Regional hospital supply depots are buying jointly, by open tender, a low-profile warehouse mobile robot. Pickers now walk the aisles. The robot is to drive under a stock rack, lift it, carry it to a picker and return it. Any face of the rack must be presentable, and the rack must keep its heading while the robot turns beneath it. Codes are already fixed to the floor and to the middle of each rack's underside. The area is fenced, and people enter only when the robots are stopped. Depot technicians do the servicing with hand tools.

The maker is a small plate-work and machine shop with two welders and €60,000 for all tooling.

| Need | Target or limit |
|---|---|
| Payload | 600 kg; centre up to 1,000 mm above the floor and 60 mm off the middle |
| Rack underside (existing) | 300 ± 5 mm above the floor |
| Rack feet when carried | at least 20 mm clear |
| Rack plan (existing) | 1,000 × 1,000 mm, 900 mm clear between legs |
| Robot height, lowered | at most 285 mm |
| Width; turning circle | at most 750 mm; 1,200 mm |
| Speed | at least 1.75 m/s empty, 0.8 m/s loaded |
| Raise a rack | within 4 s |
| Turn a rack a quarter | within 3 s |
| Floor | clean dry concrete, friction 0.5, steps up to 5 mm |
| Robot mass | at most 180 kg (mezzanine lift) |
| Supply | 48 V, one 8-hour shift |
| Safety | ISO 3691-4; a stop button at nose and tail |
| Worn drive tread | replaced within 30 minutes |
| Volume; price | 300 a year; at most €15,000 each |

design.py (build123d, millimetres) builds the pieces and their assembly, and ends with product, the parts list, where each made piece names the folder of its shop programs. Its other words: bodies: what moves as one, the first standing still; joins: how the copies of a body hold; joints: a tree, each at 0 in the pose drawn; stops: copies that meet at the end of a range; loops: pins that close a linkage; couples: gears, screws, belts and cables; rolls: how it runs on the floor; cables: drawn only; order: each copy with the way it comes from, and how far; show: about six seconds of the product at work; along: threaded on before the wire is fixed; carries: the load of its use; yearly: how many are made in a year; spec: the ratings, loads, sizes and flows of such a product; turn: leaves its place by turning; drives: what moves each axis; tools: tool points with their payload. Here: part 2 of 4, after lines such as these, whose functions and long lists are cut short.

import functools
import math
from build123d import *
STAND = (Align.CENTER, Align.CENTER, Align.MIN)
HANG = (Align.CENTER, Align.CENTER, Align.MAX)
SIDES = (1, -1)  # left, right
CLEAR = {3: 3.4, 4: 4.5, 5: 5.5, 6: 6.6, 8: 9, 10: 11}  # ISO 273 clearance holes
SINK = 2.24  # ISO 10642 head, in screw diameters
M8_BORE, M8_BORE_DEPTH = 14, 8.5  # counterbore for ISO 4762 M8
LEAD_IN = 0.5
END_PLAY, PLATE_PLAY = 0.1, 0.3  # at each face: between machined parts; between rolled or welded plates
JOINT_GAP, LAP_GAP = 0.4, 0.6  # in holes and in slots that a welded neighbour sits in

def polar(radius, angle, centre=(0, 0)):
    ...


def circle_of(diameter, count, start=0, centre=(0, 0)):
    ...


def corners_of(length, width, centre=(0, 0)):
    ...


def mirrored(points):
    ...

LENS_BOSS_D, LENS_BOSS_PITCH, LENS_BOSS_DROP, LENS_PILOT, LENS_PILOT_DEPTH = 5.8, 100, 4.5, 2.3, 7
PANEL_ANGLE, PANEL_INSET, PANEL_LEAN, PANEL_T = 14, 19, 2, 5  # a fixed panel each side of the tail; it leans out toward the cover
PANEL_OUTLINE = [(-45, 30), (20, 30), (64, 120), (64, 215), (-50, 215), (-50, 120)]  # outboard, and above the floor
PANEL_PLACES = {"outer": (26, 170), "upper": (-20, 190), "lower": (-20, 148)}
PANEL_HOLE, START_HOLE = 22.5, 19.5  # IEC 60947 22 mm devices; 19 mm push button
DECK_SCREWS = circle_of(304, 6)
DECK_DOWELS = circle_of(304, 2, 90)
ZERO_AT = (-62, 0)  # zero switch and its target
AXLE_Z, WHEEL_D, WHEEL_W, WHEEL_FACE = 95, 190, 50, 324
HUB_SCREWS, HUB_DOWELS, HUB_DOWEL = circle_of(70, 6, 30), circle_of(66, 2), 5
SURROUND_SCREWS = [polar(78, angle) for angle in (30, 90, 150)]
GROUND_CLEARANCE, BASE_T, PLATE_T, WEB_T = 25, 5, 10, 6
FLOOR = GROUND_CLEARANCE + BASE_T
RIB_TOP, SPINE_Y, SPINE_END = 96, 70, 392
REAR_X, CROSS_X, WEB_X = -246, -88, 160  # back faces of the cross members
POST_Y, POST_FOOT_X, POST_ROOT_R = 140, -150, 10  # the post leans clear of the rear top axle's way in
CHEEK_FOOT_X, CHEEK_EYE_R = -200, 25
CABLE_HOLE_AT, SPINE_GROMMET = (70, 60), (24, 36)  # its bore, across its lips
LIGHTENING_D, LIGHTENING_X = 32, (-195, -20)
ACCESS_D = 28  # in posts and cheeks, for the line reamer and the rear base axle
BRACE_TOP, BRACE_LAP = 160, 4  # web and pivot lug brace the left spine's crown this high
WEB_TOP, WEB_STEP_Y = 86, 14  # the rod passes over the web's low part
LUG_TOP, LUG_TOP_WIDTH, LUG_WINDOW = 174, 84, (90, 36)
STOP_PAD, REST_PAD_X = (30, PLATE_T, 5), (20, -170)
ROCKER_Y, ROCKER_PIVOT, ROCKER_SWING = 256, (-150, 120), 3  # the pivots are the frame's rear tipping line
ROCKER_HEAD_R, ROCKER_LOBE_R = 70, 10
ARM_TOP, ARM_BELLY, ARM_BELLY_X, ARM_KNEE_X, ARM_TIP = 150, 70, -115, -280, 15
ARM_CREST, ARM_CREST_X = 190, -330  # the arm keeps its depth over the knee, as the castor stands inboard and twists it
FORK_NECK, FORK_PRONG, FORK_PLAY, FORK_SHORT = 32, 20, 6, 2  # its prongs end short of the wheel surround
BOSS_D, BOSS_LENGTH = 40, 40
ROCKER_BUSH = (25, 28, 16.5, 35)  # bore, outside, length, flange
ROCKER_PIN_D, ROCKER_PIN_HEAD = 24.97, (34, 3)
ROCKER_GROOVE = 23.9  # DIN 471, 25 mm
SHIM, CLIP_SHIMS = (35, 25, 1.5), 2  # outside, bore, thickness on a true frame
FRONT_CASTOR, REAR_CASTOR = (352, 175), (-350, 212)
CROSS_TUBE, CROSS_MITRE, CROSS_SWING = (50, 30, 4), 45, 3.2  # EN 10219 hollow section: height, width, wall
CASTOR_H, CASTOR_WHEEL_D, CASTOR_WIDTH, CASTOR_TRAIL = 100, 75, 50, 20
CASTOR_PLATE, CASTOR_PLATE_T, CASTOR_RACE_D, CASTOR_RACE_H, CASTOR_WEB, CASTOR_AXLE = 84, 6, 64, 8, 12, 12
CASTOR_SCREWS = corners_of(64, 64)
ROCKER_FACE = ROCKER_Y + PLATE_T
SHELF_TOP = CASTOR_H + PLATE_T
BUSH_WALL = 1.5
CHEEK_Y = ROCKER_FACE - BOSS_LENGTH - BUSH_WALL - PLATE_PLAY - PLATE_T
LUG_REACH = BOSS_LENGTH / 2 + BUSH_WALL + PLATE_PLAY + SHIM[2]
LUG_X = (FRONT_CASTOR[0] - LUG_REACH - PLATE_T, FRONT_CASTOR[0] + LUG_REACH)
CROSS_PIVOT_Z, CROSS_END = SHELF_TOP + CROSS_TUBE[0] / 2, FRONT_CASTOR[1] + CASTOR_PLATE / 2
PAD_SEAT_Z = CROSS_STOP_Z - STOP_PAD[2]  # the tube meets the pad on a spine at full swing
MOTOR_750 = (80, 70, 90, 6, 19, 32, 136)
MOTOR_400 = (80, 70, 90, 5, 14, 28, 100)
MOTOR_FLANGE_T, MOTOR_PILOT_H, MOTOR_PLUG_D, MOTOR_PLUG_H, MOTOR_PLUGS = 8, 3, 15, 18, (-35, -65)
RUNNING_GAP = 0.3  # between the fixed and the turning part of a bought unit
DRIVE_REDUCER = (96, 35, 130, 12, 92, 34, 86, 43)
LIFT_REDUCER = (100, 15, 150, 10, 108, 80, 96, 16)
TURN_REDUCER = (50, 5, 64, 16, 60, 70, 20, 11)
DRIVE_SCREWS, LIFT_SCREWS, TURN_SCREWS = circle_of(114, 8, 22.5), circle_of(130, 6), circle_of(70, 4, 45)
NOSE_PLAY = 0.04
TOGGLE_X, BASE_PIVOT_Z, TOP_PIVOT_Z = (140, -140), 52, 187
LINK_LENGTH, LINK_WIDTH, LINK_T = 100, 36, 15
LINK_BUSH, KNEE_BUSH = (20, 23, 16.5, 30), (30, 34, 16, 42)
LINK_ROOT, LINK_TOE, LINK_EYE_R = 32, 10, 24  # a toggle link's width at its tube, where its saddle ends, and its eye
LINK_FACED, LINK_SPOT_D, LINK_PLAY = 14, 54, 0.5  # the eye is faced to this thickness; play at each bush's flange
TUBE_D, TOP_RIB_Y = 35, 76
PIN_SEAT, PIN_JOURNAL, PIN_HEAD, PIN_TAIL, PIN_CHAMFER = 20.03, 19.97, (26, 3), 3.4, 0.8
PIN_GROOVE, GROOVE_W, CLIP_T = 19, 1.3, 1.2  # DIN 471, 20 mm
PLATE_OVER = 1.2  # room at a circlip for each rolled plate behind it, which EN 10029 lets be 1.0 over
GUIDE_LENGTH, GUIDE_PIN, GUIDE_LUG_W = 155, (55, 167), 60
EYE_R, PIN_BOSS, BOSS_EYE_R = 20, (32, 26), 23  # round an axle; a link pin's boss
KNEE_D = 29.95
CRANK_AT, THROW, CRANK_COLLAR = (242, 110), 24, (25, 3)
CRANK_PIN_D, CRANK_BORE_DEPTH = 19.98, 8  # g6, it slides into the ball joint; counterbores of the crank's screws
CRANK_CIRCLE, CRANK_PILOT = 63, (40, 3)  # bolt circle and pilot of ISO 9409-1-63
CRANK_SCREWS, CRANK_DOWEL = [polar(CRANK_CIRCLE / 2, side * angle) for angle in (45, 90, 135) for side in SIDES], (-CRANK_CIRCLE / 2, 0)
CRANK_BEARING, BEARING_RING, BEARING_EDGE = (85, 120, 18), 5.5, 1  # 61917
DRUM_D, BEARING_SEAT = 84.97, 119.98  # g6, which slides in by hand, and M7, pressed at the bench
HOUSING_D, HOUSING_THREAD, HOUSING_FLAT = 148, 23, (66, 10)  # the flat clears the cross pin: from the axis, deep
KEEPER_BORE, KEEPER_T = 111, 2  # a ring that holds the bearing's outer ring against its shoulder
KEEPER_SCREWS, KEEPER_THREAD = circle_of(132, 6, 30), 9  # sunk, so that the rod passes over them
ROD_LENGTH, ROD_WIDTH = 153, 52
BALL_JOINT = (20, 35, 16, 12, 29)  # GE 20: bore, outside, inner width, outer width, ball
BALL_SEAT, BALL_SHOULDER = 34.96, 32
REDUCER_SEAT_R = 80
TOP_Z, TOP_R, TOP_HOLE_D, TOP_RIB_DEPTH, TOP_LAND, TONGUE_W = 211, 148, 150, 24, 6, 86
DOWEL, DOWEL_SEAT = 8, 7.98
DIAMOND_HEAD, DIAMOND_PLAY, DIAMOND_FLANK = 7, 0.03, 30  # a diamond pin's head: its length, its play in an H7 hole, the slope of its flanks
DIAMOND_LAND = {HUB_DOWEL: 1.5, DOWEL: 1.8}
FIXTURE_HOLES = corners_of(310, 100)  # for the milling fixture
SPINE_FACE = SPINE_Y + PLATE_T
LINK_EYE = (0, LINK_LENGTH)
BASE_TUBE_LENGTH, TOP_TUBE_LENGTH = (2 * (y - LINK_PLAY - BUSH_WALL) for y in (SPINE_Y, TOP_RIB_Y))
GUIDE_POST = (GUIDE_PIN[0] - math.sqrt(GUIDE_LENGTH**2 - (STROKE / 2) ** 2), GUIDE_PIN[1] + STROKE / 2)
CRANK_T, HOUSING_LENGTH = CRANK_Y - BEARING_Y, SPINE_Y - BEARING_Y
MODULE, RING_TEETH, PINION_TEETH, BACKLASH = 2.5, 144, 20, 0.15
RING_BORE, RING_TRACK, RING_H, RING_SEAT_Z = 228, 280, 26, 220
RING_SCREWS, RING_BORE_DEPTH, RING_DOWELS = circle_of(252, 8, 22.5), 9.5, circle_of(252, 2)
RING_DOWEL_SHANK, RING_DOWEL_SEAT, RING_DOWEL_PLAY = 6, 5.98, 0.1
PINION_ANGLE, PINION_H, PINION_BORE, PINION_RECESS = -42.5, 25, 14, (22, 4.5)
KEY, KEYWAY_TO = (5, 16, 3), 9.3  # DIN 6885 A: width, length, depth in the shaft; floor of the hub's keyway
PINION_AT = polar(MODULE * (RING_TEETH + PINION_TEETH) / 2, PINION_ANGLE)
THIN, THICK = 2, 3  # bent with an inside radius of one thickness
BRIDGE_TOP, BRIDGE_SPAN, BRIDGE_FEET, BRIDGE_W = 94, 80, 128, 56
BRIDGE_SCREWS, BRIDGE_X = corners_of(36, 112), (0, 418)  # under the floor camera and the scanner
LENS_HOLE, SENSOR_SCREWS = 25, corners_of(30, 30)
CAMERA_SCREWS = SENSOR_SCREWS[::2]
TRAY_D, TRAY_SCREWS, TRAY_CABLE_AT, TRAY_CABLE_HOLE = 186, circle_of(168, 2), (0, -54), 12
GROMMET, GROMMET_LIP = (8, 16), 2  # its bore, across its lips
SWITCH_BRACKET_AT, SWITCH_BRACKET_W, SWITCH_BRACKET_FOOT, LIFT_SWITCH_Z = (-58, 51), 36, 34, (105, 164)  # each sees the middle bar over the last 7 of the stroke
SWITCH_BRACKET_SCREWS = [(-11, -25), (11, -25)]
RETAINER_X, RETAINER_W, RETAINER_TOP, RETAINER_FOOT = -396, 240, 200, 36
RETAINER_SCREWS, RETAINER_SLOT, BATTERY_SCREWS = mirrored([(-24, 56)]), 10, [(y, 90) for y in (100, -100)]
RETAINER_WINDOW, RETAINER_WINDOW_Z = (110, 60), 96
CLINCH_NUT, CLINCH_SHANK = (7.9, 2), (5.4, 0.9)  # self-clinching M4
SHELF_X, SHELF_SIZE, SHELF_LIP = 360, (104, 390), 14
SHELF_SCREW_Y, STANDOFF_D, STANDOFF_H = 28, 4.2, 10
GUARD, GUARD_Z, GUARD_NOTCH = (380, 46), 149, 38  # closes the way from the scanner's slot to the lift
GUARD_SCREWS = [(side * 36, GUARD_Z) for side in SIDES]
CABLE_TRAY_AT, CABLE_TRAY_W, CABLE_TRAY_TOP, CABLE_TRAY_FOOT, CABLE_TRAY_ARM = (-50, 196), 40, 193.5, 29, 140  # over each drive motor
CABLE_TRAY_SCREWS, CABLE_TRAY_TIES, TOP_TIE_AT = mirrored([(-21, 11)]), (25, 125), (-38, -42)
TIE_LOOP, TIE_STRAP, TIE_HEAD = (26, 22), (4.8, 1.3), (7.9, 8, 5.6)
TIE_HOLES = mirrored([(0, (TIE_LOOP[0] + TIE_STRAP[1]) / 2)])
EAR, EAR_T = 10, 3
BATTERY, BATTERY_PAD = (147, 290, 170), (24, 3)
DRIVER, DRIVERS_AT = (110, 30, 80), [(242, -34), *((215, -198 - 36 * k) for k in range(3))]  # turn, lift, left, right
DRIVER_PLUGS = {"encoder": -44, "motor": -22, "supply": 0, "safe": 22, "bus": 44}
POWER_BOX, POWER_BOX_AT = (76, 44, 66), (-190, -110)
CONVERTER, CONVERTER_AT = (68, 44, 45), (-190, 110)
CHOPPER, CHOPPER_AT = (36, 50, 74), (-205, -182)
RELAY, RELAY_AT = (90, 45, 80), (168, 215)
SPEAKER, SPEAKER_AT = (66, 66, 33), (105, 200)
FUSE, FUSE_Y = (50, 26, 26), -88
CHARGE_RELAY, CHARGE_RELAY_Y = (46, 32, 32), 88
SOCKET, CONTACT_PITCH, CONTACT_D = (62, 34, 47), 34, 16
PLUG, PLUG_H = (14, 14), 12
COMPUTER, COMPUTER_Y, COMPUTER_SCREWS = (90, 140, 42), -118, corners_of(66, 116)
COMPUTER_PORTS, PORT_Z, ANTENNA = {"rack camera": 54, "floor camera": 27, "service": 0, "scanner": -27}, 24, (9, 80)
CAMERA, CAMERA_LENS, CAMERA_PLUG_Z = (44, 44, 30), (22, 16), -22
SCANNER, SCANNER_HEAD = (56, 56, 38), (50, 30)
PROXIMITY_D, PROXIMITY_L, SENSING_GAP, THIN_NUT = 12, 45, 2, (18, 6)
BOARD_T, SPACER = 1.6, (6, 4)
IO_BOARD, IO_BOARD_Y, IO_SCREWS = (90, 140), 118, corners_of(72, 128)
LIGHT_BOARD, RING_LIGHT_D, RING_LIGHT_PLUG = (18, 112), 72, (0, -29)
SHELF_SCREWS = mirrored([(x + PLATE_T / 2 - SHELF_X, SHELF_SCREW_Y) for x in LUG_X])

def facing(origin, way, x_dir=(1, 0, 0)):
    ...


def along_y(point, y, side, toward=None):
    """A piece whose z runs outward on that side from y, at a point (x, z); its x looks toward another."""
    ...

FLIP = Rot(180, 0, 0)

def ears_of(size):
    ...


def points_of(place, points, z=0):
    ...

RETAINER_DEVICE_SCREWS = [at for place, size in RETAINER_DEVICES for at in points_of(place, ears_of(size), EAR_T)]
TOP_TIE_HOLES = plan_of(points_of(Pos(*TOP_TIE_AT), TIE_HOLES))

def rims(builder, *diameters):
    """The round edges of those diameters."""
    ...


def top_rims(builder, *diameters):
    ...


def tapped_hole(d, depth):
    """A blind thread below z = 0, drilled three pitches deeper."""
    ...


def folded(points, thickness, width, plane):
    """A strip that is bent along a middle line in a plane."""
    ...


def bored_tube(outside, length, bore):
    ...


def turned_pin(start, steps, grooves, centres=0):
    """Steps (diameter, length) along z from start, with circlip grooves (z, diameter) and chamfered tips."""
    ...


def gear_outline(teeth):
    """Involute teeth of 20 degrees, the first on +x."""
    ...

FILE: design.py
def spine_outline():
    with BuildSketch() as outline:
        with Locations((REAR_X + WEB_T, FLOOR)):
            Rectangle(SPINE_END - REAR_X - WEB_T, RIB_TOP - FLOOR, align=Align.MIN)
        with Locations((LUG_X[0], FLOOR)):
            Rectangle(SPINE_END - LUG_X[0], PAD_SEAT_Z - FLOOR, align=Align.MIN)  # seat of the cross rocker's stop pad
        with Locations((CROSS_X + WEB_T / 2, FLOOR)):
            Rectangle(WEB_T + LAP_GAP, RIB_TOP - FLOOR, mode=Mode.SUBTRACT)  # half lap with the cross plate
        with Locations(CABLE_HOLE_AT, *((x, (FLOOR + RIB_TOP) / 2) for x in LIGHTENING_X)):
            Circle(LIGHTENING_D / 2, mode=Mode.SUBTRACT)
        with Locations(*((x, BASE_PIVOT_Z) for x in TOGGLE_X)):
            Circle(LINK_BUSH[0] / 2, mode=Mode.SUBTRACT)
    return outline.sketch


def make_right_spine():
    with BuildPart() as spine:
        extrude(spine_outline(), amount=PLATE_T)
        chamfer(rims(spine, LINK_BUSH[0]), LEAD_IN)
    return spine.part


def make_left_spine():
    """Its crown is clamped between the lift reducer and the crank housing, which centre each other."""
    with BuildPart() as spine:
        with BuildSketch():
            add(spine_outline())
            with Locations((WEB_X - BRACE_LAP, FLOOR)):
                Rectangle(LUG_X[0] + PLATE_T - WEB_X + 2 * BRACE_LAP, BRACE_TOP - FLOOR, align=Align.MIN)
            with Locations(CRANK_AT):
                Circle(REDUCER_SEAT_R)
                Circle(LIFT_REDUCER[0] / 2 + JOINT_GAP, mode=Mode.SUBTRACT)
                with Locations(*LIFT_SCREWS):
                    Circle(CLEAR[10] / 2, mode=Mode.SUBTRACT)
        extrude(amount=PLATE_T)
        chamfer(rims(spine, LINK_BUSH[0]), LEAD_IN)
    return spine.part


def fork_face(z, way):
    """The height at which a stop pad at z on the rocker meets the cross plate."""
    swing = math.radians(ROCKER_SWING)
    return ROCKER_PIVOT[1] + (z - ROCKER_PIVOT[1]) / math.cos(swing) + way * (CROSS_X + WEB_T - ROCKER_PIVOT[0]) * math.tan(swing)


def make_cross_plate():
    low, high = fork_face(ARM_BELLY - STOP_PAD[2], -1), fork_face(ARM_TOP + STOP_PAD[2], 1)
    root, tip = ROCKER_Y - FORK_PLAY, ROCKER_FACE - FORK_SHORT
    half = [(tip, FLOOR), (tip, low), (root, low), (root, high), (tip, high), (tip, high + FORK_PRONG), (root - FORK_NECK, high + FORK_PRONG), (root - FORK_NECK, RIB_TOP)]
    with BuildPart() as plate:
        with BuildSketch() as outline:
            Polygon(*half, *((-y, z) for y, z in reversed(half)), align=None)
            fillet([v for v in outline.vertices() if v.Y > RIB_TOP + 1 or abs(v.X) == root], 3)
            with Locations(*((side * (SPINE_Y + PLATE_T / 2), RIB_TOP) for side in SIDES)):
                Rectangle(PLATE_T + LAP_GAP, RIB_TOP - FLOOR, mode=Mode.SUBTRACT)
        extrude(amount=WEB_T)
    return plate.part


def make_rear_plate():
    with BuildPart() as plate:
        with BuildSketch():
            with Locations((0, FLOOR)):
                Rectangle(2 * (CHEEK_Y + PLATE_T), RIB_TOP - FLOOR, align=(Align.CENTER, Align.MIN))
        extrude(amount=WEB_T)
    return plate.part


def make_web():
    with BuildPart() as web:
        with BuildSketch() as outline:
            Polygon((-SPINE_Y, FLOOR), (SPINE_Y, FLOOR), (SPINE_Y, BRACE_TOP), (WEB_STEP_Y, BRACE_TOP), (WEB_STEP_Y, WEB_TOP), (-SPINE_Y, WEB_TOP), align=None)
            fillet([v for v in outline.vertices() if abs(v.X) < SPINE_Y - 1], 6)
        extrude(amount=WEB_T)
    return web.part


def cheek_outline(*crowns):
    """A rib that rises round a side pin, with what else stands on it."""
    with BuildSketch() as outline:
        with Locations((REAR_X + WEB_T, FLOOR)):
            Rectangle(CROSS_X - REAR_X - WEB_T, RIB_TOP - FLOOR, align=Align.MIN)
        add([gusset((CHEEK_FOOT_X, RIB_TOP), (CROSS_X, RIB_TOP), ROCKER_PIVOT, CHEEK_EYE_R), *crowns])
        with Locations(ROCKER_PIVOT):
            Circle(ROCKER_BUSH[0] / 2, mode=Mode.SUBTRACT)
        with Locations((TOGGLE_X[1], BASE_PIVOT_Z)):
            Circle(ACCESS_D / 2, mode=Mode.SUBTRACT)
    return outline.sketch


def make_cheek():
    with BuildPart() as cheek:
        extrude(cheek_outline(), amount=PLATE_T)
        chamfer(rims(cheek, ROCKER_BUSH[0]), LEAD_IN)
    return cheek.part


def gusset(left, right, eye, radius):
    """From two feet up, or down, round an eye."""
    way = 1 if eye[1] > left[1] else -1
    touch = [polar(radius, math.degrees(math.atan2(foot[1] - eye[1], foot[0] - eye[0]) + turn * way * math.acos(radius / math.dist(foot, eye))), eye)
             for foot, turn in ((left, -1), (right, 1))]
    with BuildSketch() as outline:
        with BuildLine():
            Polyline(touch[0], left, right, touch[1])
            ThreePointArc(touch[1], (eye[0], eye[1] + way * radius), touch[0])
        make_face()
    return outline.sketch


def make_guide_post():
    with BuildPart() as post:
        with BuildSketch() as outline:
            add(cheek_outline(gusset((POST_FOOT_X, RIB_TOP), (CROSS_X, RIB_TOP), GUIDE_POST, BOSS_EYE_R)))
            fillet(outline.vertices().sort_by_distance((ROCKER_PIVOT[0], ROCKER_PIVOT[1] + CHEEK_EYE_R, 0))[0], POST_ROOT_R)
            with Locations(GUIDE_POST):
                Circle((PIN_BOSS[0] + JOINT_GAP) / 2, mode=Mode.SUBTRACT)
        extrude(amount=PLATE_T)
        chamfer(rims(post, ROCKER_BUSH[0]), LEAD_IN)
    return post.part


def make_pin_boss():
    return bored_tube(*PIN_BOSS, LINK_BUSH[0])


def make_control_panel():
    with BuildPart() as panel:
        with BuildSketch() as outline:
            Polygon(*PANEL_OUTLINE, align=None)
            fillet([v for v in outline.vertices() if v.Y > FLOOR + 1], 6)
            for name, at in PANEL_PLACES.items():
                with Locations(at):
                    Circle((START_HOLE if name == "lower" else PANEL_HOLE) / 2, mode=Mode.SUBTRACT)
        extrude(amount=PANEL_T)
    return panel.part


def make_pivot_lug():
    half = [(SPINE_Y, FLOOR), (SPINE_Y, BRACE_TOP), (LUG_TOP_WIDTH / 2, LUG_TOP)]
    with BuildPart() as lug:
        with BuildSketch():
            Polygon(*half, *((-y, z) for y, z in reversed(half)), align=None)
            with Locations((0, CROSS_PIVOT_Z)):
                Circle(ROCKER_BUSH[0] / 2, mode=Mode.SUBTRACT)
            with Locations((0, (FLOOR + RIB_TOP) / 2)):
                SlotOverall(*LUG_WINDOW, mode=Mode.SUBTRACT)
            with Locations(*GUARD_SCREWS):
                Circle(5 / 2, mode=Mode.SUBTRACT)
        extrude(amount=PLATE_T)
        chamfer(rims(lug, ROCKER_BUSH[0]), LEAD_IN)
        with Locations(*(facing((side * SHELF_SCREW_Y, LUG_TOP, PLATE_T / 2), (0, 1, 0)) for side in SIDES)):
            add(tapped_hole(5, PLATE_T), mode=Mode.SUBTRACT)
    return lug.part


def make_stop_pad():
    with BuildPart() as pad:
        with BuildSketch():
            RectangleRounded(*STOP_PAD[:2], 1)
        extrude(amount=STOP_PAD[2])
    return pad.part


# Rockers
def make_side_rocker():
    axle, tail = (0, AXLE_Z), REAR_CASTOR[0] - CASTOR_PLATE / 2
    with BuildPart() as rocker:
        with BuildSketch() as outline:
            with Locations(axle):
                Circle(ROCKER_HEAD_R)
                with Locations(*SURROUND_SCREWS):
                    Circle(ROCKER_LOBE_R)
            make_hull(outline.edges())
            Polygon((0, ARM_TOP), (ARM_BELLY_X, ARM_TOP), (ARM_KNEE_X, ARM_CREST), (ARM_CREST_X, ARM_CREST), (tail, SHELF_TOP + ARM_TIP),
                    (tail, SHELF_TOP), (ARM_KNEE_X, SHELF_TOP), (ARM_BELLY_X, ARM_BELLY), (0, ARM_BELLY), align=None)
            with Locations(ROCKER_PIVOT):
                Circle((BOSS_D + JOINT_GAP) / 2, mode=Mode.SUBTRACT)
            with Locations(axle):
                Circle(DRIVE_REDUCER[0] / 2, mode=Mode.SUBTRACT)
                with Locations(*DRIVE_SCREWS):
                    Circle(CLEAR[8] / 2, mode=Mode.SUBTRACT)
                with Locations(*SURROUND_SCREWS):
                    Circle(5 / 2, mode=Mode.SUBTRACT)
        extrude(amount=PLATE_T)
        chamfer(rims(rocker, DRIVE_REDUCER[0]), LEAD_IN)
    return rocker.part


def make_cross_rocker():
    """A box beam, against the bending and twist that a sill gives a castor; its boss is welded into both walls."""
    height, width, wall = CROSS_TUBE
    with BuildPart() as rocker:
        with BuildSketch(Plane.YZ):
            RectangleRounded(height, width, 2 * wall)
            RectangleRounded(height - 2 * wall, width - 2 * wall, wall, mode=Mode.SUBTRACT)
        extrude(amount=CROSS_END, both=True)
        with BuildSketch():
            Trapezoid(2 * CROSS_END, height, 90 - CROSS_MITRE)
        extrude(amount=width, both=True, mode=Mode.INTERSECT)
        Hole((BOSS_D + JOINT_GAP) / 2)
    return rocker.part


def make_castor_shelf():
    with BuildPart() as shelf:
        with BuildSketch() as outline:
            with Locations((0, -CASTOR_PLATE / 2)):
                Rectangle(CASTOR_PLATE, CASTOR_PLATE / 2 + ROCKER_FACE - REAR_CASTOR[1], align=(Align.CENTER, Align.MIN))
            fillet(outline.vertices().group_by(Axis.Y)[0], 8)
            with Locations(*CASTOR_SCREWS):
                Circle(8 / 2, mode=Mode.SUBTRACT)
        extrude(amount=PLATE_T)
    return shelf.part


def make_pivot_boss():
    return bored_tube(BOSS_D, BOSS_LENGTH, ROCKER_BUSH[1])


SIDE_PIN_SPAN, CROSS_PIN_SPAN = ROCKER_FACE + BUSH_WALL + PLATE_PLAY - POST_Y, 2 * (LUG_REACH + PLATE_T)  # from the head to the shims
SIDE_PIN_GRIP, CROSS_PIN_GRIP = (span + CLIP_SHIMS * SHIM[2] + PLATE_PLAY for span in (SIDE_PIN_SPAN, CROSS_PIN_SPAN))
SIDE_PIN = (-ROCKER_PIN_HEAD[1], [ROCKER_PIN_HEAD, (ROCKER_PIN_D, SIDE_PIN_GRIP + PIN_TAIL + 1)], [(SIDE_PIN_GRIP, ROCKER_GROOVE)])
CROSS_PIN = (-ROCKER_PIN_HEAD[1], [ROCKER_PIN_HEAD, (ROCKER_PIN_D, CROSS_PIN_GRIP + PIN_TAIL + 1)], [(CROSS_PIN_GRIP, ROCKER_GROOVE)])


def make_side_pin():
    return turned_pin(*SIDE_PIN, centres=1)


def make_cross_pin():
    return turned_pin(*CROSS_PIN)


# Lift: each pair of toggle links is welded to a tube, which turns on an axle that is borne at both ends
LINK_PIN_GRIP = PIN_BOSS[1] + PLATE_PLAY + LINK_BUSH[2] + PLATE_OVER
KNEE_GRIP = SPINE_FACE + PLATE_OVER
CRANK_PIN_GRIP = CRANK_COLLAR[1] + BALL_JOINT[2] + END_PLAY
BASE_AXLE_GRIP, TOP_AXLE_GRIP = (2 * (y + PLATE_T + PLATE_OVER) for y in (SPINE_Y, TOP_RIB_Y))
KNEE_END = [(PIN_SEAT, PLATE_T), (PIN_JOURNAL, KNEE_GRIP + PIN_TAIL - SPINE_FACE)]
KNEE_SHAFT = (-KNEE_GRIP - PIN_TAIL, [*KNEE_END[::-1], (KNEE_D, 2 * SPINE_Y), *KNEE_END], [(-KNEE_GRIP - GROOVE_W, PIN_GROOVE), (KNEE_GRIP, PIN_GROOVE)])
LINK_PIN, BASE_AXLE, TOP_AXLE = ((-PIN_HEAD[1], [PIN_HEAD, (PIN_SEAT, seat), (PIN_JOURNAL, grip + PIN_TAIL - seat)], [(grip, PIN_GROOVE)])
                                 for seat, grip in ((PIN_BOSS[1], LINK_PIN_GRIP), (PLATE_T, BASE_AXLE_GRIP), (PLATE_T, TOP_AXLE_GRIP)))
CRANK_PIN_STEPS = [CRANK_COLLAR, (CRANK_PIN_D, CRANK_PIN_GRIP + PIN_TAIL - CRANK_COLLAR[1])]


def make_link_pin():
    return turned_pin(*LINK_PIN)


def make_base_axle():
    return turned_pin(*BASE_AXLE, centres=1)


def make_top_axle():
    return turned_pin(*TOP_AXLE, centres=1)


def make_knee_shaft():
    return turned_pin(*KNEE_SHAFT, centres=2)


def make_base_tube():
    return bored_tube(TUBE_D, BASE_TUBE_LENGTH, LINK_BUSH[1])


def make_top_tube():
    return bored_tube(TUBE_D, TOP_TUBE_LENGTH, LINK_BUSH[1])


def two_eyed_bar(length, width, thickness, first, second):
    """A bar with round ends and a bore in each, led in from below."""
    with BuildPart() as bar:
        with BuildSketch():
            SlotCenterPoint((length / 2, 0), (length, 0), width)
            Circle(first / 2, mode=Mode.SUBTRACT)
            with Locations((length, 0)):
                Circle(second / 2, mode=Mode.SUBTRACT)
        extrude(amount=thickness)
        chamfer([edge for edge in ShapeList(rims(bar, first, second)).group_by(Axis.Z)[0] if edge.is_closed], LEAD_IN)
    return bar.part


def make_lift_link():
    """It sits with a saddle on its tube, at the origin; its eye is faced on the side of the bush's flange."""
    with BuildPart() as link:
        with BuildSketch():
            add(gusset(*((way * LINK_ROOT / 2, 0) for way in (-1, 1)), LINK_EYE, LINK_EYE_R))
            Rectangle(2 * LINK_EYE_R, 2 * LINK_TOE, mode=Mode.SUBTRACT)
            Circle((TUBE_D + JOINT_GAP) / 2, mode=Mode.SUBTRACT)
            with Locations(LINK_EYE):
                Circle(KNEE_BUSH[1] / 2, mode=Mode.SUBTRACT)
        extrude(amount=LINK_T)
        with Locations((*LINK_EYE, LINK_FACED)):
            Cylinder(LINK_SPOT_D / 2, LINK_T, align=STAND, mode=Mode.SUBTRACT)
        chamfer(top_rims(link, KNEE_BUSH[1]), LEAD_IN)
    return link.part


def make_guide_link():
    return two_eyed_bar(GUIDE_LENGTH, LINK_WIDTH, LINK_T, LINK_BUSH[1], LINK_BUSH[1])


def make_middle_bar():
    return two_eyed_bar(TOGGLE_X[0] - TOGGLE_X[1], LINK_WIDTH, PLATE_T, LINK_BUSH[0], LINK_BUSH[0])


def make_lift_rod():
    with BuildPart() as rod:
        add(two_eyed_bar(ROD_LENGTH, ROD_WIDTH, LINK_T, BALL_SEAT, KNEE_BUSH[1]))
        with BuildSketch(Plane.XY.offset(LINK_T)):
            Circle(BALL_SEAT / 2)
            Circle(BALL_SHOULDER / 2, mode=Mode.SUBTRACT)
        extrude(amount=(BALL_JOINT[3] - LINK_T) / 2)
    return rod.part


def make_crank():
    """A drum that runs in the crank bearing, in one piece with its pin."""
    with BuildPart() as crank:
        Cylinder(DRUM_D / 2, CRANK_T, align=STAND)
        Cylinder((CRANK_PILOT[0] - NOSE_PLAY) / 2, CRANK_PILOT[1], align=HANG)
        chamfer([*top_rims(crank, DRUM_D), *crank.faces().sort_by(Axis.Z)[0].edges()], LEAD_IN)
        with Locations(*points_of(Location(), CRANK_SCREWS, CRANK_T)):
            CounterBoreHole(CLEAR[8] / 2, M8_BORE / 2, CRANK_BORE_DEPTH)
        with Locations(CRANK_DOWEL):
            Hole(DOWEL_SEAT / 2)
        with Locations((THROW, 0, CRANK_T)):
            add(turned_pin(0, CRANK_PIN_STEPS, [(CRANK_PIN_GRIP, PIN_GROOVE)]))
    return crank.part


def make_crank_housing():
    """Its bore takes the lift reducer's nose at z = 0, and the crank bearing at the far end."""
    with BuildPart() as housing:
        Cylinder(HOUSING_D / 2, HOUSING_LENGTH, align=STAND)
        with Locations((0, 0, HOUSING_LENGTH)):
            CounterBoreHole(LIFT_REDUCER[0] / 2, BEARING_SEAT / 2, CRANK_BEARING[2])
        chamfer([*rims(housing, HOUSING_D), *top_rims(housing, BEARING_SEAT), ShapeList(rims(housing, LIFT_REDUCER[0])).sort_by(Axis.Z)[0]], LEAD_IN)
        with Locations((HOUSING_FLAT[0], 0, HOUSING_LENGTH)):
            Box(HOUSING_D, HOUSING_D, HOUSING_FLAT[1], align=(Align.MIN, Align.CENTER, Align.MAX), mode=Mode.SUBTRACT)
        with Locations(*(at * FLIP for at in points_of(Location(), LIFT_SCREWS))):
            add(tapped_hole(10, HOUSING_THREAD), mode=Mode.SUBTRACT)
        with Locations(*points_of(Location(), KEEPER_SCREWS, HOUSING_LENGTH)):
            add(tapped_hole(3, KEEPER_THREAD), mode=Mode.SUBTRACT)
    return housing.part


def make_keeper_ring():
    with BuildPart() as ring:
        with BuildSketch():
            Circle(HOUSING_D / 2)
            Circle(KEEPER_BORE / 2, mode=Mode.SUBTRACT)
            with Locations((HOUSING_FLAT[0], 0)):
                Rectangle(HOUSING_D, HOUSING_D, align=(Align.MIN, Align.CENTER), mode=Mode.SUBTRACT)
        extrude(amount=KEEPER_T)
        with Locations(*points_of(Location(), KEEPER_SCREWS, KEEPER_T)):
            CounterSinkHole(CLEAR[3] / 2, SINK * 3 / 2, counter_sink_angle=90)
    return ring.part

def make_top_plate():
    with BuildPart() as plate:
        with BuildSketch():
            Circle(TOP_R)
            RectangleRounded(2 * (TOGGLE_X[0] + EYE_R + TOP_LAND), 2 * (TOP_RIB_Y + PLATE_T + TOP_LAND), 10)
            with Locations((GUIDE_PIN[0], 0)):
                RectangleRounded(GUIDE_LUG_W + 2 * TOP_LAND, 2 * (POST_Y + PLATE_T + TOP_LAND), 6)
            SlotCenterPoint(polar(TOP_R, PINION_ANGLE), PINION_AT, TONGUE_W)
            Circle(TOP_HOLE_D / 2, mode=Mode.SUBTRACT)
            for diameter, points in ((TURN_REDUCER[0], [PINION_AT]), (8, RING_SCREWS), (DOWEL_SEAT, RING_DOWELS[:1]), (RING_DOWEL_SEAT, RING_DOWELS[1:]),
                                     (4, TRAY_SCREWS), (CLEAR[6], FIXTURE_HOLES)):
                with Locations(*points):
                    Circle(diameter / 2, mode=Mode.SUBTRACT)
        extrude(amount=PLATE_T)
        with Locations((0, 0, RING_SEAT_Z - TOP_Z)):
            Cylinder((RING_TRACK + JOINT_GAP) / 2, PLATE_T, align=STAND, mode=Mode.SUBTRACT)  # the ring's seat
        with Locations(*points_of(Pos(*PINION_AT), TURN_SCREWS, PLATE_T)):
            CounterSinkHole(CLEAR[6] / 2, SINK * 6 / 2, counter_sink_angle=90)
    return plate.part


def make_top_rib():
    end = TOGGLE_X[0] + EYE_R
    with BuildPart() as rib:
        with BuildSketch():
            with Locations((0, TOP_Z)):
                Rectangle(2 * end, TOP_RIB_DEPTH, align=(Align.CENTER, Align.MAX))
            with Locations(*((x, TOP_PIVOT_Z) for x in TOGGLE_X)):
                Circle(EYE_R)
                Circle(LINK_BUSH[0] / 2, mode=Mode.SUBTRACT)
        extrude(amount=PLATE_T)
        chamfer(rims(rib, LINK_BUSH[0]), LEAD_IN)
    return rib.part


def make_guide_lug():
    with BuildPart() as lug:
        with BuildSketch():
            add(gusset(*((GUIDE_PIN[0] + way * GUIDE_LUG_W / 2, TOP_Z) for way in (-1, 1)), GUIDE_PIN, BOSS_EYE_R))
            with Locations(GUIDE_PIN):
                Circle((PIN_BOSS[0] + JOINT_GAP) / 2, mode=Mode.SUBTRACT)
        extrude(amount=PLATE_T)
    return lug.part


def make_pinion():
    with BuildPart() as pinion:
        extrude(gear_outline(PINION_TEETH), amount=PINION_H, dir=(0, 0, 1))
        with Locations((0, 0, PINION_H)):
            CounterBoreHole(PINION_BORE / 2, PINION_RECESS[0] / 2, PINION_RECESS[1])
        chamfer(ShapeList(rims(pinion, PINION_BORE)).sort_by(Axis.Z)[0], LEAD_IN)
        Box(KEYWAY_TO, KEY[0], PINION_H, align=(Align.MIN, Align.CENTER, Align.MIN), mode=Mode.SUBTRACT)
    return pinion.part


# Sheet brackets, each with the middle line that it is bent along
BRIDGE_LINE = [(way * y, z) for way in SIDES for y, z in [(BRIDGE_FEET / 2, THIN / 2), ((BRIDGE_SPAN - THIN) / 2, THIN / 2),
                                                         ((BRIDGE_SPAN - THIN) / 2, BRIDGE_TOP - FLOOR - THIN / 2)][::way]]
SWITCH_BRACKET_LINE = [(-SWITCH_BRACKET_FOOT, THICK / 2), (-THICK / 2, THICK / 2), (-THICK / 2, LIFT_SWITCH_Z[1] + 14 - FLOOR)]
RETAINER_LINE = [(-RETAINER_FOOT, THICK / 2), (-THICK / 2, THICK / 2), (-THICK / 2, RETAINER_TOP - FLOOR)]
CABLE_TRAY_LINE = [(-CABLE_TRAY_FOOT, THICK / 2), (-THICK / 2, THICK / 2), *((x, CABLE_TRAY_TOP - FLOOR - THICK / 2) for x in (-THICK / 2, CABLE_TRAY_ARM))]
SHELF_LINE = [(way * (SHELF_SIZE[0] - THIN) / 2, z) for way in SIDES for z in (SHELF_LIP, THIN / 2)[::way]]


def make_sensor_bridge():
    with BuildPart() as bridge:
        add(folded(BRIDGE_LINE, THIN, BRIDGE_W, Plane.YZ))
        Hole(LENS_HOLE / 2)
        for size, points in ((3, SENSOR_SCREWS), (4, BRIDGE_SCREWS)):
            with Locations(*points):
                Hole(CLEAR[size] / 2)
    return bridge.part


def make_switch_bracket():
    with BuildPart() as bracket:
        add(folded(SWITCH_BRACKET_LINE, THICK, SWITCH_BRACKET_W, Plane.YZ))
        with Locations(*SWITCH_BRACKET_SCREWS):
            Hole(CLEAR[4] / 2)
        with Locations(*(along_y((0, z - FLOOR), 0, 1) for z in LIFT_SWITCH_Z)):
            Hole(PROXIMITY_D / 2 + 0.25)
    return bracket.part


def make_battery_retainer():
    with BuildPart() as retainer:
        add(folded(RETAINER_LINE, THICK, RETAINER_W, Plane.XZ))
        with BuildSketch(), Locations(*RETAINER_SCREWS):
            SlotOverall(RETAINER_SLOT, CLEAR[5])  # to set the pack against the rear plate
        extrude(amount=THICK, mode=Mode.SUBTRACT)
        with BuildSketch(Plane.YZ.shift_origin((0, 0, -FLOOR))):
            with Locations(*BATTERY_SCREWS):
                Circle(CLEAR[6] / 2)
            with Locations(*((at.position.Y, at.position.Z) for at in RETAINER_DEVICE_SCREWS)):
                Circle(CLINCH_SHANK[0] / 2)
            with Locations((0, RETAINER_WINDOW_Z)):
                RectangleRounded(*RETAINER_WINDOW, 10)
        extrude(amount=-THICK, mode=Mode.SUBTRACT)
    return retainer.part


def make_cable_tray():
    with BuildPart() as tray:
        add(folded(CABLE_TRAY_LINE, THICK, CABLE_TRAY_W, Plane.XZ))
        with Locations(*CABLE_TRAY_SCREWS):
            Hole(CLEAR[4] / 2)
        with Locations(*((x, 0) for x in CABLE_TRAY_TIES)), Locations(*TIE_HOLES):
            Hole(CLEAR[6] / 2)
    return tray.part


def make_lift_guard():
    with BuildPart() as guard:
        with BuildSketch():
            with Locations((0, GUARD_Z)):
                RectangleRounded(*GUARD, 6)
            SlotCenterPoint((0, 0), (0, CROSS_PIVOT_Z), GUARD_NOTCH, mode=Mode.SUBTRACT)  # over the cross pin's head
            with Locations(*GUARD_SCREWS):
                Circle(CLEAR[5] / 2, mode=Mode.SUBTRACT)
        extrude(amount=THICK)
    return guard.part


def make_control_shelf():
    with BuildPart() as shelf:
        add(folded(SHELF_LINE, THIN, SHELF_SIZE[1], Plane.XZ))
        for diameter, y, points in ((CLEAR[5], 0, SHELF_SCREWS), (CLEAR[4], COMPUTER_Y, COMPUTER_SCREWS), (STANDOFF_D, IO_BOARD_Y, IO_SCREWS)):
            with Locations((0, y)), Locations(*points):
                Hole(diameter / 2)
    return shelf.part


def make_camera_tray():
    with BuildPart() as tray:
        with BuildSketch():
            Circle(TRAY_D / 2)
            for diameter, points in ((LENS_HOLE, [(0, 0)]), (CLEAR[3], CAMERA_SCREWS), (CLEAR[4], TRAY_SCREWS), (PROXIMITY_D + 0.5, [ZERO_AT]),
                                     (TRAY_CABLE_HOLE, [TRAY_CABLE_AT]), (CLEAR[6], TOP_TIE_HOLES)):
                with Locations(*points):
                    Circle(diameter / 2, mode=Mode.SUBTRACT)
        extrude(amount=THIN)
    return tray.part


# Bare boards
BOARD_HOLE = 3.2
LIGHT_SCREWS = [(0, way * LENS_BOSS_PITCH / 2) for way in SIDES]


def board(outline, screws):
    with BuildPart() as bare:
        extrude(outline, amount=BOARD_T)
        with Locations(*screws):
            Hole(BOARD_HOLE / 2)
    return bare.part


def make_io_board():
    with BuildSketch() as outline:
        RectangleRounded(*IO_BOARD, 3)
    return board(outline.sketch, IO_SCREWS)


def make_light_board():
    with BuildSketch() as outline:
        RectangleRounded(*LIGHT_BOARD, 3)
    return board(outline.sketch, LIGHT_SCREWS)


def make_ring_light():
    with BuildSketch() as outline:
        Circle(RING_LIGHT_D / 2)
        Circle(LENS_HOLE / 2, mode=Mode.SUBTRACT)
    return board(outline.sketch, CAMERA_SCREWS)


# Standard parts
CAP_HEADS = {3: (5.5, 2.5), 4: (7, 3), 5: (8.5, 4), 6: (10, 5), 8: (13, 6), 10: (16, 8)}  # ISO 4762: head, key
BUTTON_HEADS = {3: (5.7, 2), 5: (9.5, 3), 6: (10.5, 4)}  # ISO 7380: head, key


@functools.cache
def make_screw(standard, d, length):
    with BuildPart() as screw:
        Cylinder(d / 2, length, align=HANG)
        chamfer(screw.edges().sort_by(Axis.Z)[0], min(0.12 * d, 0.6))
        if standard == "ISO4762":
            (head, key), top = CAP_HEADS[d], d
            Cylinder(head / 2, top, align=STAND)
            chamfer(top_rims(screw, head), 0.09 * d)
        elif standard == "ISO7380":
            (head, key), top = BUTTON_HEADS[d], 0.55 * d
            Cylinder(head / 2, top, align=STAND)
            fillet(top_rims(screw, head), 0.8 * top)
        else:
            key, top = max(d - 2, 2), 0
            Cone(d / 2, SINK * d / 2, (SINK - 1) * d / 2, align=HANG)
        with BuildSketch(Plane.XY.offset(top)):
            RegularPolygon(key / 2, 6, major_radius=False)
        extrude(amount=-0.45 * d, mode=Mode.SUBTRACT)
    return screw.part


def make_tapping_screw(d=2.9, length=8, head=5.5, height=2.4):
    with BuildPart() as screw:
        Cylinder(head / 2, height, align=STAND)
        fillet(top_rims(screw, head), 1)
        Cylinder(d / 2, length, align=HANG)
        chamfer(screw.edges().sort_by(Axis.Z)[0], 1.1)
        with Locations((0, 0, height)), PolarLocations(0, 2, angular_range=180):
            Box(3, 0.7, 2.4, mode=Mode.SUBTRACT)
    return screw.part


def make_sleeve(outside, bore, length):
    with BuildPart() as sleeve:
        Cylinder(outside / 2, length, align=STAND)
        Hole(bore / 2)
    return sleeve.part


def make_dowel(d, length):
    with BuildPart() as dowel:
        Cylinder(d / 2, length, align=STAND)
        chamfer(rims(dowel, d), d / 10)
    return dowel.part


def make_diamond_pin(d, shank_d, shank_length, play=DIAMOND_PLAY):
    """Its round shank stands on z = 0. The head below bears on two lands along y and is relieved along x, so it clocks a part that a pilot or dowel centres."""
    radius, land, slope = (d - play) / 2, DIAMOND_LAND[d] / 2, math.tan(math.radians(DIAMOND_FLANK))
    waist = land + slope * math.sqrt(radius**2 - land**2)
    with BuildPart() as pin:
        Cylinder(shank_d / 2, shank_length, align=STAND)
        Cylinder(radius, DIAMOND_HEAD, align=HANG)
        ends = pin.edges().filter_by(GeomType.CIRCLE).sort_by(Axis.Z)
        chamfer([ends[0], ends[-1]], d / 10)
        with BuildSketch():
            Circle(d)
            Polygon((waist, 0), (0, waist / slope), (-waist, 0), (0, -waist / slope), align=None, mode=Mode.SUBTRACT)
        extrude(amount=-DIAMOND_HEAD, mode=Mode.SUBTRACT)
    return pin.part


def make_nut(flats, bore, height):
    with BuildPart() as nut:
        with BuildSketch():
            RegularPolygon(flats / 2, 6, major_radius=False)
            Circle(bore / 2, mode=Mode.SUBTRACT)
        extrude(amount=height)
    return nut.part


def make_clinch_nut():
    with BuildPart() as nut:
        Cylinder(CLINCH_NUT[0] / 2, CLINCH_NUT[1], align=STAND)
        Cylinder(CLINCH_SHANK[0] / 2, CLINCH_SHANK[1], align=HANG)
        Hole(4 / 2)
    return nut.part


def make_bush(bore, outside, length, flange):
    wall = (outside - bore) / 2
    with BuildPart() as bush:
        Cylinder(outside / 2, length - wall, align=HANG)
        chamfer(bush.edges().sort_by(Axis.Z)[0], 0.4)
        Cylinder(flange / 2, wall, align=STAND)
        Hole(bore / 2)
        fillet(top_rims(bush, bore), 0.6 * wall)
    return bush.part


def make_circlip(groove, band, lug, gap):
    """DIN 471, as it sits in its groove."""
    inner, eye = groove / 2, gap / 2 + 2
    with BuildPart() as clip:
        with BuildSketch():
            with Locations((0, 0.2 * band)):
                Circle(inner + 0.8 * band)
            with Locations((0, -0.6 * inner)):
                Rectangle(gap + 8, inner + lug, align=(Align.CENTER, Align.MAX))
            Circle(inner + lug, mode=Mode.INTERSECT)
            Circle(inner, mode=Mode.SUBTRACT)
            Rectangle(gap, groove, align=(Align.CENTER, Align.MAX), mode=Mode.SUBTRACT)
            with Locations(*((way * eye, -math.sqrt((inner + lug / 2) ** 2 - eye**2)) for way in SIDES)):
                Circle(1, mode=Mode.SUBTRACT)
        extrude(amount=CLIP_T)
    return clip.part


def make_grommet(hole, panel, bore, across):
    with BuildPart() as grommet:
        Cylinder(hole / 2, panel, align=STAND)
        with Locations((0, 0, -GROMMET_LIP), (0, 0, panel)):
            Cylinder(across / 2, GROMMET_LIP, align=STAND)
        Hole(bore / 2)
    return grommet.part


def make_cable_tie():
    """Drawn shut round a plate, whose back is z = 0, and the bundle on it."""
    width, thickness = TIE_STRAP
    with BuildPart() as tie:
        with BuildSketch(Plane.YZ), Locations((0, TIE_LOOP[1] / 2)):
            RectangleRounded(*(size + 2 * thickness for size in TIE_LOOP), 1 + thickness)
            RectangleRounded(*TIE_LOOP, 1, mode=Mode.SUBTRACT)
        extrude(amount=width / 2, both=True)
        with Locations((0, 0, TIE_LOOP[1])):
            Box(*TIE_HEAD, align=STAND)
    return tie.part


def make_key():
    with BuildPart() as key:
        with BuildSketch():
            SlotOverall(KEY[1], KEY[0])
        extrude(amount=KEY[0])
    return key.part


def make_ball_joint_inner():
    bore, _, width, _, ball = BALL_JOINT
    with BuildPart() as ring:
        Sphere(ball / 2)
        Box(ball + 1, ball + 1, width, mode=Mode.INTERSECT)
        Hole(bore / 2)
        chamfer(rims(ring, bore), LEAD_IN)
    return ring.part


def make_ball_joint_outer():
    _, outside, _, width, ball = BALL_JOINT
    with BuildPart() as ring:
        Cylinder(outside / 2, width)
        chamfer(rims(ring, outside), LEAD_IN)
        Sphere(ball / 2 + 0.05, mode=Mode.SUBTRACT)
    return ring.part


def bearing_ring(outside, bore, edge_d):
    with BuildPart() as ring:
        add(make_sleeve(outside, bore, CRANK_BEARING[2]))
        chamfer(rims(ring, edge_d), BEARING_EDGE)
    return ring.part


def make_crank_bearing_inner():
    return bearing_ring(CRANK_BEARING[0] + 2 * BEARING_RING, CRANK_BEARING[0], CRANK_BEARING[0])


def make_crank_bearing_outer():
    """With its balls and seals, as one ring that lies a little below the faces."""
    bore, outside, width = CRANK_BEARING
    with BuildPart() as ring:
        add(bearing_ring(outside, outside - 2 * BEARING_RING, outside))
        with Locations((0, 0, BEARING_EDGE)):
            add(make_sleeve(outside - 2 * BEARING_RING, bore + 2 * (BEARING_RING + END_PLAY), width - 2 * BEARING_EDGE))
    return ring.part


# Bought drives: z = 0 is the mounting face, the output points along +z
def motor_screws(motor):
    return circle_of(motor[2], 4, 45)


def rotor_shape(motor, gap):
    flange, *_, shaft, shaft_length, length = motor
    with BuildPart() as rotor:
        with Locations((0, 0, shaft_length)):
            Cylinder(shaft / 2 + gap, shaft_length + 0.8 * length + gap, align=HANG)
        with Locations((0, 0, -0.35 * length)):
            Cylinder(0.28 * flange + gap, 0.4 * length + 2 * gap)  # magnets
    return rotor.part


def make_servo_motor(motor):
    flange, pilot, _, screw, *_, length = motor
    with BuildPart() as case:
        with BuildSketch():
            RectangleRounded(flange, flange, 4)
        extrude(amount=-length)
        with Locations(*points_of(Location(), motor_screws(motor), -MOTOR_FLANGE_T)):
            Cylinder(screw + 0.5, length, align=HANG, mode=Mode.SUBTRACT)  # room for screw and key
            Hole(CLEAR[screw] / 2)
        with BuildSketch(Plane.XY.offset(-MOTOR_FLANGE_T)):
            with Locations(*corners_of(flange, flange)):
                Rectangle(4 * screw, 4 * screw)
        extrude(amount=-length, mode=Mode.SUBTRACT)
        Cylinder((pilot - NOSE_PLAY) / 2, MOTOR_PILOT_H, align=STAND)
        with Locations(*(facing((flange / 2, 0, z), (1, 0, 0), (0, 1, 0)) for z in MOTOR_PLUGS)):
            Cylinder(MOTOR_PLUG_D / 2, MOTOR_PLUG_H, align=STAND)  # keyed plugs: power with brake, encoder
        add(rotor_shape(motor, RUNNING_GAP), mode=Mode.SUBTRACT)
    return case.part


def motor_key(motor, length, play=0):
    """The DIN 6885 key that comes in a motor's shaft, or its keyway."""
    width = motor[3]
    with BuildPart() as key:
        with Locations((motor[4] / 2, 0, motor[5] - 2)):
            Box(0.8 * width + 2 * play, width + play, length, align=HANG)
    return key.part


def make_rotor(motor):
    with BuildPart() as rotor:
        add(rotor_shape(motor, 0))
        chamfer(top_rims(rotor, motor[4]), LEAD_IN)
        add(motor_key(motor, motor[5] - 10))
    return rotor.part


def carrier_back(reducer):
    return max(MOTOR_750[5] + 4 - reducer[5], -reducer[3] - 24)


def carrier_shape(reducer, gap):
    """The output with its planet carrier, which is held between the bearings in the case."""
    nose, _, _, _, body, _, output, face = reducer
    back = carrier_back(reducer)
    with BuildPart() as carrier:
        with Locations((0, 0, face)):
            Cylinder((output - NOSE_PLAY) / 2 + gap, min(22, face - back - 12) + gap, align=HANG)
        with Locations((0, 0, back - gap)):
            Cylinder(min(output, nose) / 4 + gap, face - back - 1, align=STAND)
            Cylinder(0.4 * body + gap, 8 + 2 * gap, align=STAND)
    return carrier.part


def input_shape(reducer, motor, gap):
    """The keyed hub on the motor's shaft, with the sun gear's stem."""
    start = MOTOR_PILOT_H + 2 - reducer[5]
    with BuildPart() as hub:
        with Locations((0, 0, start - gap)):
            Cylinder(0.8 * motor[4] + gap, carrier_back(reducer) - RUNNING_GAP - start + 2 * gap, align=STAND)
    return hub.part


def reducer_case(reducer, motor, screws, hole, depth, square=False):
    nose, nose_length, flange, flange_t, body, length, *_ = reducer
    with BuildPart() as case:
        Cylinder((nose - NOSE_PLAY) / 2, nose_length, align=STAND)
        chamfer(top_rims(case, nose - NOSE_PLAY), LEAD_IN)
        with BuildSketch():
            RectangleRounded(flange, flange, 4) if square else Circle(flange / 2)
        extrude(amount=-flange_t)
        Cylinder(body / 2, length, align=HANG)
        with BuildSketch(Plane.XY.offset(-length)):
            RectangleRounded(motor[0], motor[0], 4)
        extrude(amount=14)
        with Locations(*screws):
            Cylinder(hole / 2, depth, align=HANG, mode=Mode.SUBTRACT)
        with Locations((0, 0, -length)):
            Cylinder(motor[1] / 2, MOTOR_PILOT_H + 1, align=STAND, mode=Mode.SUBTRACT)
            Cylinder(motor[4] / 2 + 4, 2 * MOTOR_PILOT_H, align=STAND, mode=Mode.SUBTRACT)
            with Locations(*motor_screws(motor)):
                Cylinder(motor[3] / 2, 11, align=STAND, mode=Mode.SUBTRACT)
        add([carrier_shape(reducer, RUNNING_GAP), input_shape(reducer, motor, 0.6)], mode=Mode.SUBTRACT)
    return case.part


def make_drive_reducer():
    return reducer_case(DRIVE_REDUCER, MOTOR_750, DRIVE_SCREWS, 8, DRIVE_REDUCER[3])


def make_lift_reducer():
    return reducer_case(LIFT_REDUCER, MOTOR_750, LIFT_SCREWS, CLEAR[10], LIFT_REDUCER[3])


def make_turn_reducer():
    return reducer_case(TURN_REDUCER, MOTOR_400, TURN_SCREWS, 6, 13, square=True)


def make_reducer_input(reducer, motor):
    with BuildPart() as hub:
        add(input_shape(reducer, motor, 0))
        with Locations((0, 0, -reducer[5])):
            Cylinder(motor[4] / 2, motor[5] + RUNNING_GAP, align=STAND, mode=Mode.SUBTRACT)
            add(motor_key(motor, motor[5], END_PLAY), mode=Mode.SUBTRACT)
    return hub.part


FLANGE_THREAD, DOWEL_DEPTH = 16, 8  # depths in a bought flange
TURN_SHAFT = PINION_H - PINION_RECESS[1] - 0.5


def make_drive_output():
    with BuildPart() as output:
        add(carrier_shape(DRIVE_REDUCER, 0))
        for diameter, depth, points in ((8, FLANGE_THREAD, HUB_SCREWS), (HUB_DOWEL, DOWEL_DEPTH, HUB_DOWELS)):
            with Locations(*points_of(Location(), points, DRIVE_REDUCER[7])):
                Hole(diameter / 2, depth)
    return output.part


def make_lift_output():
    with BuildPart() as output:
        add(carrier_shape(LIFT_REDUCER, 0))
        for diameter, depth, points in ((8, FLANGE_THREAD, CRANK_SCREWS), (DOWEL, DOWEL_DEPTH, [CRANK_DOWEL]), (CRANK_PILOT[0], CRANK_PILOT[1] + 1, [(0, 0)])):
            with Locations(*points_of(Location(), points, LIFT_REDUCER[7])):
                Hole(diameter / 2, depth)
    return output.part


KEY_PLACE = facing((PINION_BORE / 2 - KEY[2], 0, TURN_REDUCER[7] + TURN_SHAFT / 2), (1, 0, 0), (0, 0, 1))


def make_turn_output():
    with BuildPart() as output:
        add(carrier_shape(TURN_REDUCER, 0))
        with Locations((0, 0, TURN_REDUCER[7])):
            Cylinder(PINION_BORE / 2 - 0.005, TURN_SHAFT, align=STAND)
        with Locations((0, 0, TURN_REDUCER[7] + TURN_SHAFT)):
            Hole(6 / 2, FLANGE_THREAD)
        add(KEY_PLACE * make_key(), mode=Mode.SUBTRACT)
    return output.part


def make_ring_inner():
    with BuildPart() as ring:
        Cylinder(RING_TRACK / 2, RING_H, align=STAND)
        Hole(RING_BORE / 2)
        chamfer(rims(ring, RING_TRACK, RING_BORE), LEAD_IN)
        with Locations(*points_of(Location(), RING_SCREWS, RING_H)):
            CounterBoreHole(CLEAR[8] / 2, M8_BORE / 2, RING_BORE_DEPTH)
        with Locations(*RING_DOWELS):
            Hole(DOWEL / 2, DOWEL_DEPTH + 1)
    return ring.part


def make_ring_gear():
    with BuildPart() as ring:
        extrude(gear_outline(RING_TEETH), amount=-RING_H, dir=(0, 0, 1))
        Hole(RING_TRACK / 2 + RUNNING_GAP)
        for diameter, depth, points in ((8, FLANGE_THREAD + 2, DECK_SCREWS), (DOWEL, DOWEL_DEPTH, DECK_DOWELS)):
            with Locations(*points):
                Hole(diameter / 2, depth)
    return ring.part


# Twin-wheel castor: the swivel axis is z, the floor z = 0
RACE_Z = CASTOR_H - CASTOR_PLATE_T - CASTOR_RACE_H


def make_castor_plate():
    with BuildPart() as plate:
        with BuildSketch(Plane.XY.offset(CASTOR_H)):
            RectangleRounded(CASTOR_PLATE, CASTOR_PLATE, 8)
            with Locations(*CASTOR_SCREWS):
                Circle(CLEAR[8] / 2, mode=Mode.SUBTRACT)
        extrude(amount=-CASTOR_PLATE_T)
        with Locations((0, 0, RACE_Z)):
            Cylinder(CASTOR_RACE_D / 2, CASTOR_RACE_H, align=STAND)
            Cylinder(CASTOR_RACE_D / 4 + END_PLAY, CASTOR_RACE_H, align=STAND, mode=Mode.SUBTRACT)
    return plate.part


def make_castor_fork():
    axle = (-CASTOR_TRAIL, CASTOR_WHEEL_D / 2)
    with BuildPart() as fork:
        with Locations((0, 0, RACE_Z - END_PLAY)):
            Cylinder(CASTOR_RACE_D / 2, CASTOR_RACE_H, align=HANG)
            Cylinder(CASTOR_RACE_D / 4, CASTOR_RACE_H, align=STAND)
        with BuildSketch(Plane.XZ):
            add(gusset(*((way * 0.45 * CASTOR_RACE_D, RACE_Z - 1) for way in (-1, 1)), axle, CASTOR_AXLE + 2))
            with Locations(axle):
                Circle(CASTOR_AXLE / 2 + END_PLAY, mode=Mode.SUBTRACT)
        extrude(amount=CASTOR_WEB / 2, both=True)
    return fork.part


def make_castor_wheels():
    with BuildPart() as wheels:
        Cylinder(CASTOR_WHEEL_D / 2, CASTOR_WIDTH)
        Cylinder(CASTOR_WHEEL_D, CASTOR_WEB + 2 * RUNNING_GAP, mode=Mode.SUBTRACT)
        fillet(rims(wheels, CASTOR_WHEEL_D), 3)
        Cylinder(CASTOR_AXLE / 2, CASTOR_WIDTH)
    return wheels.part


# Bought electrics
def housing(size, plugs=()):
    """A case with two screw ears, and plugs (x, y) on its top."""
    length, width, height = size
    with BuildPart() as case:
        with BuildSketch():
            RectangleRounded(length + 2 * EAR, min(width, 3 * EAR), 2)
            with Locations(*ears_of(size)):
                Circle(CLEAR[4] / 2, mode=Mode.SUBTRACT)
        extrude(amount=EAR_T)
        with BuildSketch():
            RectangleRounded(length, width, 2)
        extrude(amount=height)
        for plug in plugs:
            with Locations((*plug, height)):
                Box(*PLUG, PLUG_H, align=STAND)
    return case.part


def finned(case, size):
    with BuildPart() as cooled:
        add(case)
        with Locations((0, size[1] / 2, size[2] / 2)), GridLocations(10, 0, int(size[0] / 10) - 1, 1):
            Box(5, 8, size[2] - 12, mode=Mode.SUBTRACT)
    return cooled.part


def make_servo_driver():
    with BuildPart() as driver:
        add(finned(housing(DRIVER), DRIVER))
        with Locations(*((x, 0, DRIVER[2]) for x in DRIVER_PLUGS.values())):
            Box(PLUG[0], DRIVER[1] - 6, PLUG_H, align=STAND)
    return driver.part


POWER_PLUGS = dict(zip(["minus", "plus", "converter", "right", "coil", "left", "spare", "turn", "lift", "chopper"], mirrored((15 * k, 12) for k in range(-2, 3))))
CONVERTER_PLUGS = {"in": (-20, -8), "out": (20, 14)}
RELAY_PLUGS = dict(zip(["coil", "drivers", "start", "scanner", "rear stop", "front stop", "rear bumper", "board", "spare", "front bumper"],
                       mirrored((18 * k, 11) for k in range(-2, 3))))


def make_power_box():
    return housing(POWER_BOX, POWER_PLUGS.values())


def make_converter():
    return finned(housing(CONVERTER, CONVERTER_PLUGS.values()), CONVERTER)


def make_brake_chopper():
    return finned(housing(CHOPPER, [(0, 0)]), CHOPPER)


def make_safety_relay():
    return housing(RELAY, RELAY_PLUGS.values())


def make_fuse_holder():
    with BuildPart() as holder:
        add(housing(FUSE))
        with Locations((0, 0, FUSE[2])):
            Box(FUSE[0] - 14, FUSE[1] - 8, 4, align=STAND)  # lid over the fuse
    return holder.part


def make_charge_relay():
    return housing(CHARGE_RELAY)


def make_charge_socket():
    with BuildPart() as socket:
        add(housing(SOCKET))
        with Locations((0, 0, SOCKET[2])), GridLocations(CONTACT_PITCH, 0, 2, 1):
            CounterSinkHole(CONTACT_D / 2, CONTACT_D / 2 + 4, 24, counter_sink_angle=90)
    return socket.part


def make_speaker():
    length, width, height = SPEAKER
    with BuildPart() as speaker:
        add(housing((length, width, 2 * EAR_T)))
        Cone(width / 2 - 2, width / 3, height - 12, align=STAND)
        Cylinder(width / 3, height, align=STAND)
        Cone(width / 2 - 6, 8, height / 2, align=STAND, mode=Mode.SUBTRACT)
    return speaker.part


BATTERY_PLUG, BATTERY_PLUGS = (30, 26, 20), {"power": (-40, -88), "charge": (-40, 88), "manual": (-10, 124), "data": (40, 110)}


def make_battery():
    length, width, height = BATTERY
    with BuildPart() as pack:
        with BuildSketch():
            RectangleRounded(length, width, 5)
        extrude(amount=height)
        with Locations(*(facing((-length / 2, y, z - FLOOR), (-1, 0, 0), (0, 1, 0)) for y, z in BATTERY_SCREWS)):
            Cylinder(BATTERY_PAD[0] / 2, BATTERY_PAD[1], align=STAND)
            Cylinder(6 / 2, 18, mode=Mode.SUBTRACT)
        with Locations(*((*at, height) for at in BATTERY_PLUGS.values())):
            Box(*BATTERY_PLUG, align=STAND)  # keyed plugs
        with Locations((0, 0, height)):
            Box(16, 110, 22, align=STAND)  # handle
            Box(16, 90, 15, align=STAND, mode=Mode.SUBTRACT)
    return pack.part


def make_computer():
    length, width, height = COMPUTER
    with BuildPart() as computer:
        with BuildSketch():
            RectangleRounded(length, width, 4)
        extrude(amount=height)
        with Locations((0, 0, height)), GridLocations(9, 0, 9, 1):
            Box(5, width, 12, mode=Mode.SUBTRACT)  # cooling fins
        with Locations(*((-length / 2, y, PORT_Z) for y in COMPUTER_PORTS.values())):
            Box(2 * PLUG_H, *PLUG)  # Ethernet
        with Locations((0, width / 2, PORT_Z)):
            Box(PLUG[0], 2 * PLUG_H, PLUG[1])  # supply and CAN
        with Locations(*COMPUTER_SCREWS):
            Hole(4 / 2, 9)
        with Locations(facing((0, -width / 2, height / 2), (0, -1, 0))):
            Cylinder(6 / 2, 7, align=STAND)  # aerial socket
    return computer.part


def make_antenna():
    diameter, length = ANTENNA
    with BuildPart() as antenna:
        Cylinder(diameter / 2 + 1, 20, align=STAND)
        with Locations(facing((0, 0, 15), (-1, 0, 0), (0, 1, 0))):
            Cylinder(diameter / 2, length, align=STAND)
        Hole(6 / 2, 8)
    return antenna.part


def make_camera():
    with BuildPart() as camera:
        Box(*CAMERA, align=HANG)
        fillet(camera.edges().filter_by(Axis.Z), 3)
        Cylinder(CAMERA_LENS[0] / 2, CAMERA_LENS[1], align=STAND)
        with Locations((0, 0, CAMERA_LENS[1])):
            Cone(4, CAMERA_LENS[0] / 2 - 2, 3, align=HANG, mode=Mode.SUBTRACT)
        with Locations((CAMERA[0] / 2, 0, CAMERA_PLUG_Z)):
            Box(2 * PLUG_H, *PLUG)
        with Locations(*CAMERA_SCREWS):
            Hole(3 / 2, 7)
    return camera.part


def make_scanner():
    with BuildPart() as scanner:
        Box(*SCANNER, align=STAND)
        fillet(scanner.edges().filter_by(Axis.Z), 5)
        with Locations((0, 0, SCANNER[2])):
            Cone(SCANNER_HEAD[0] / 2, SCANNER_HEAD[0] / 2 - 3, SCANNER_HEAD[1], align=STAND)
        with Locations(*((0, side * SCANNER[1] / 2, SCANNER[2] / 2) for side in SIDES)):
            Box(PLUG[0], 2 * PLUG_H, PLUG[1])  # supply with field outputs; Ethernet
        with Locations(*SENSOR_SCREWS):
            Hole(3 / 2, 7)
    return scanner.part


def make_proximity_switch():
    with BuildPart() as switch:
        Cylinder(PROXIMITY_D / 2, PROXIMITY_L, align=HANG)
        chamfer(rims(switch, PROXIMITY_D), LEAD_IN)
    return switch.part
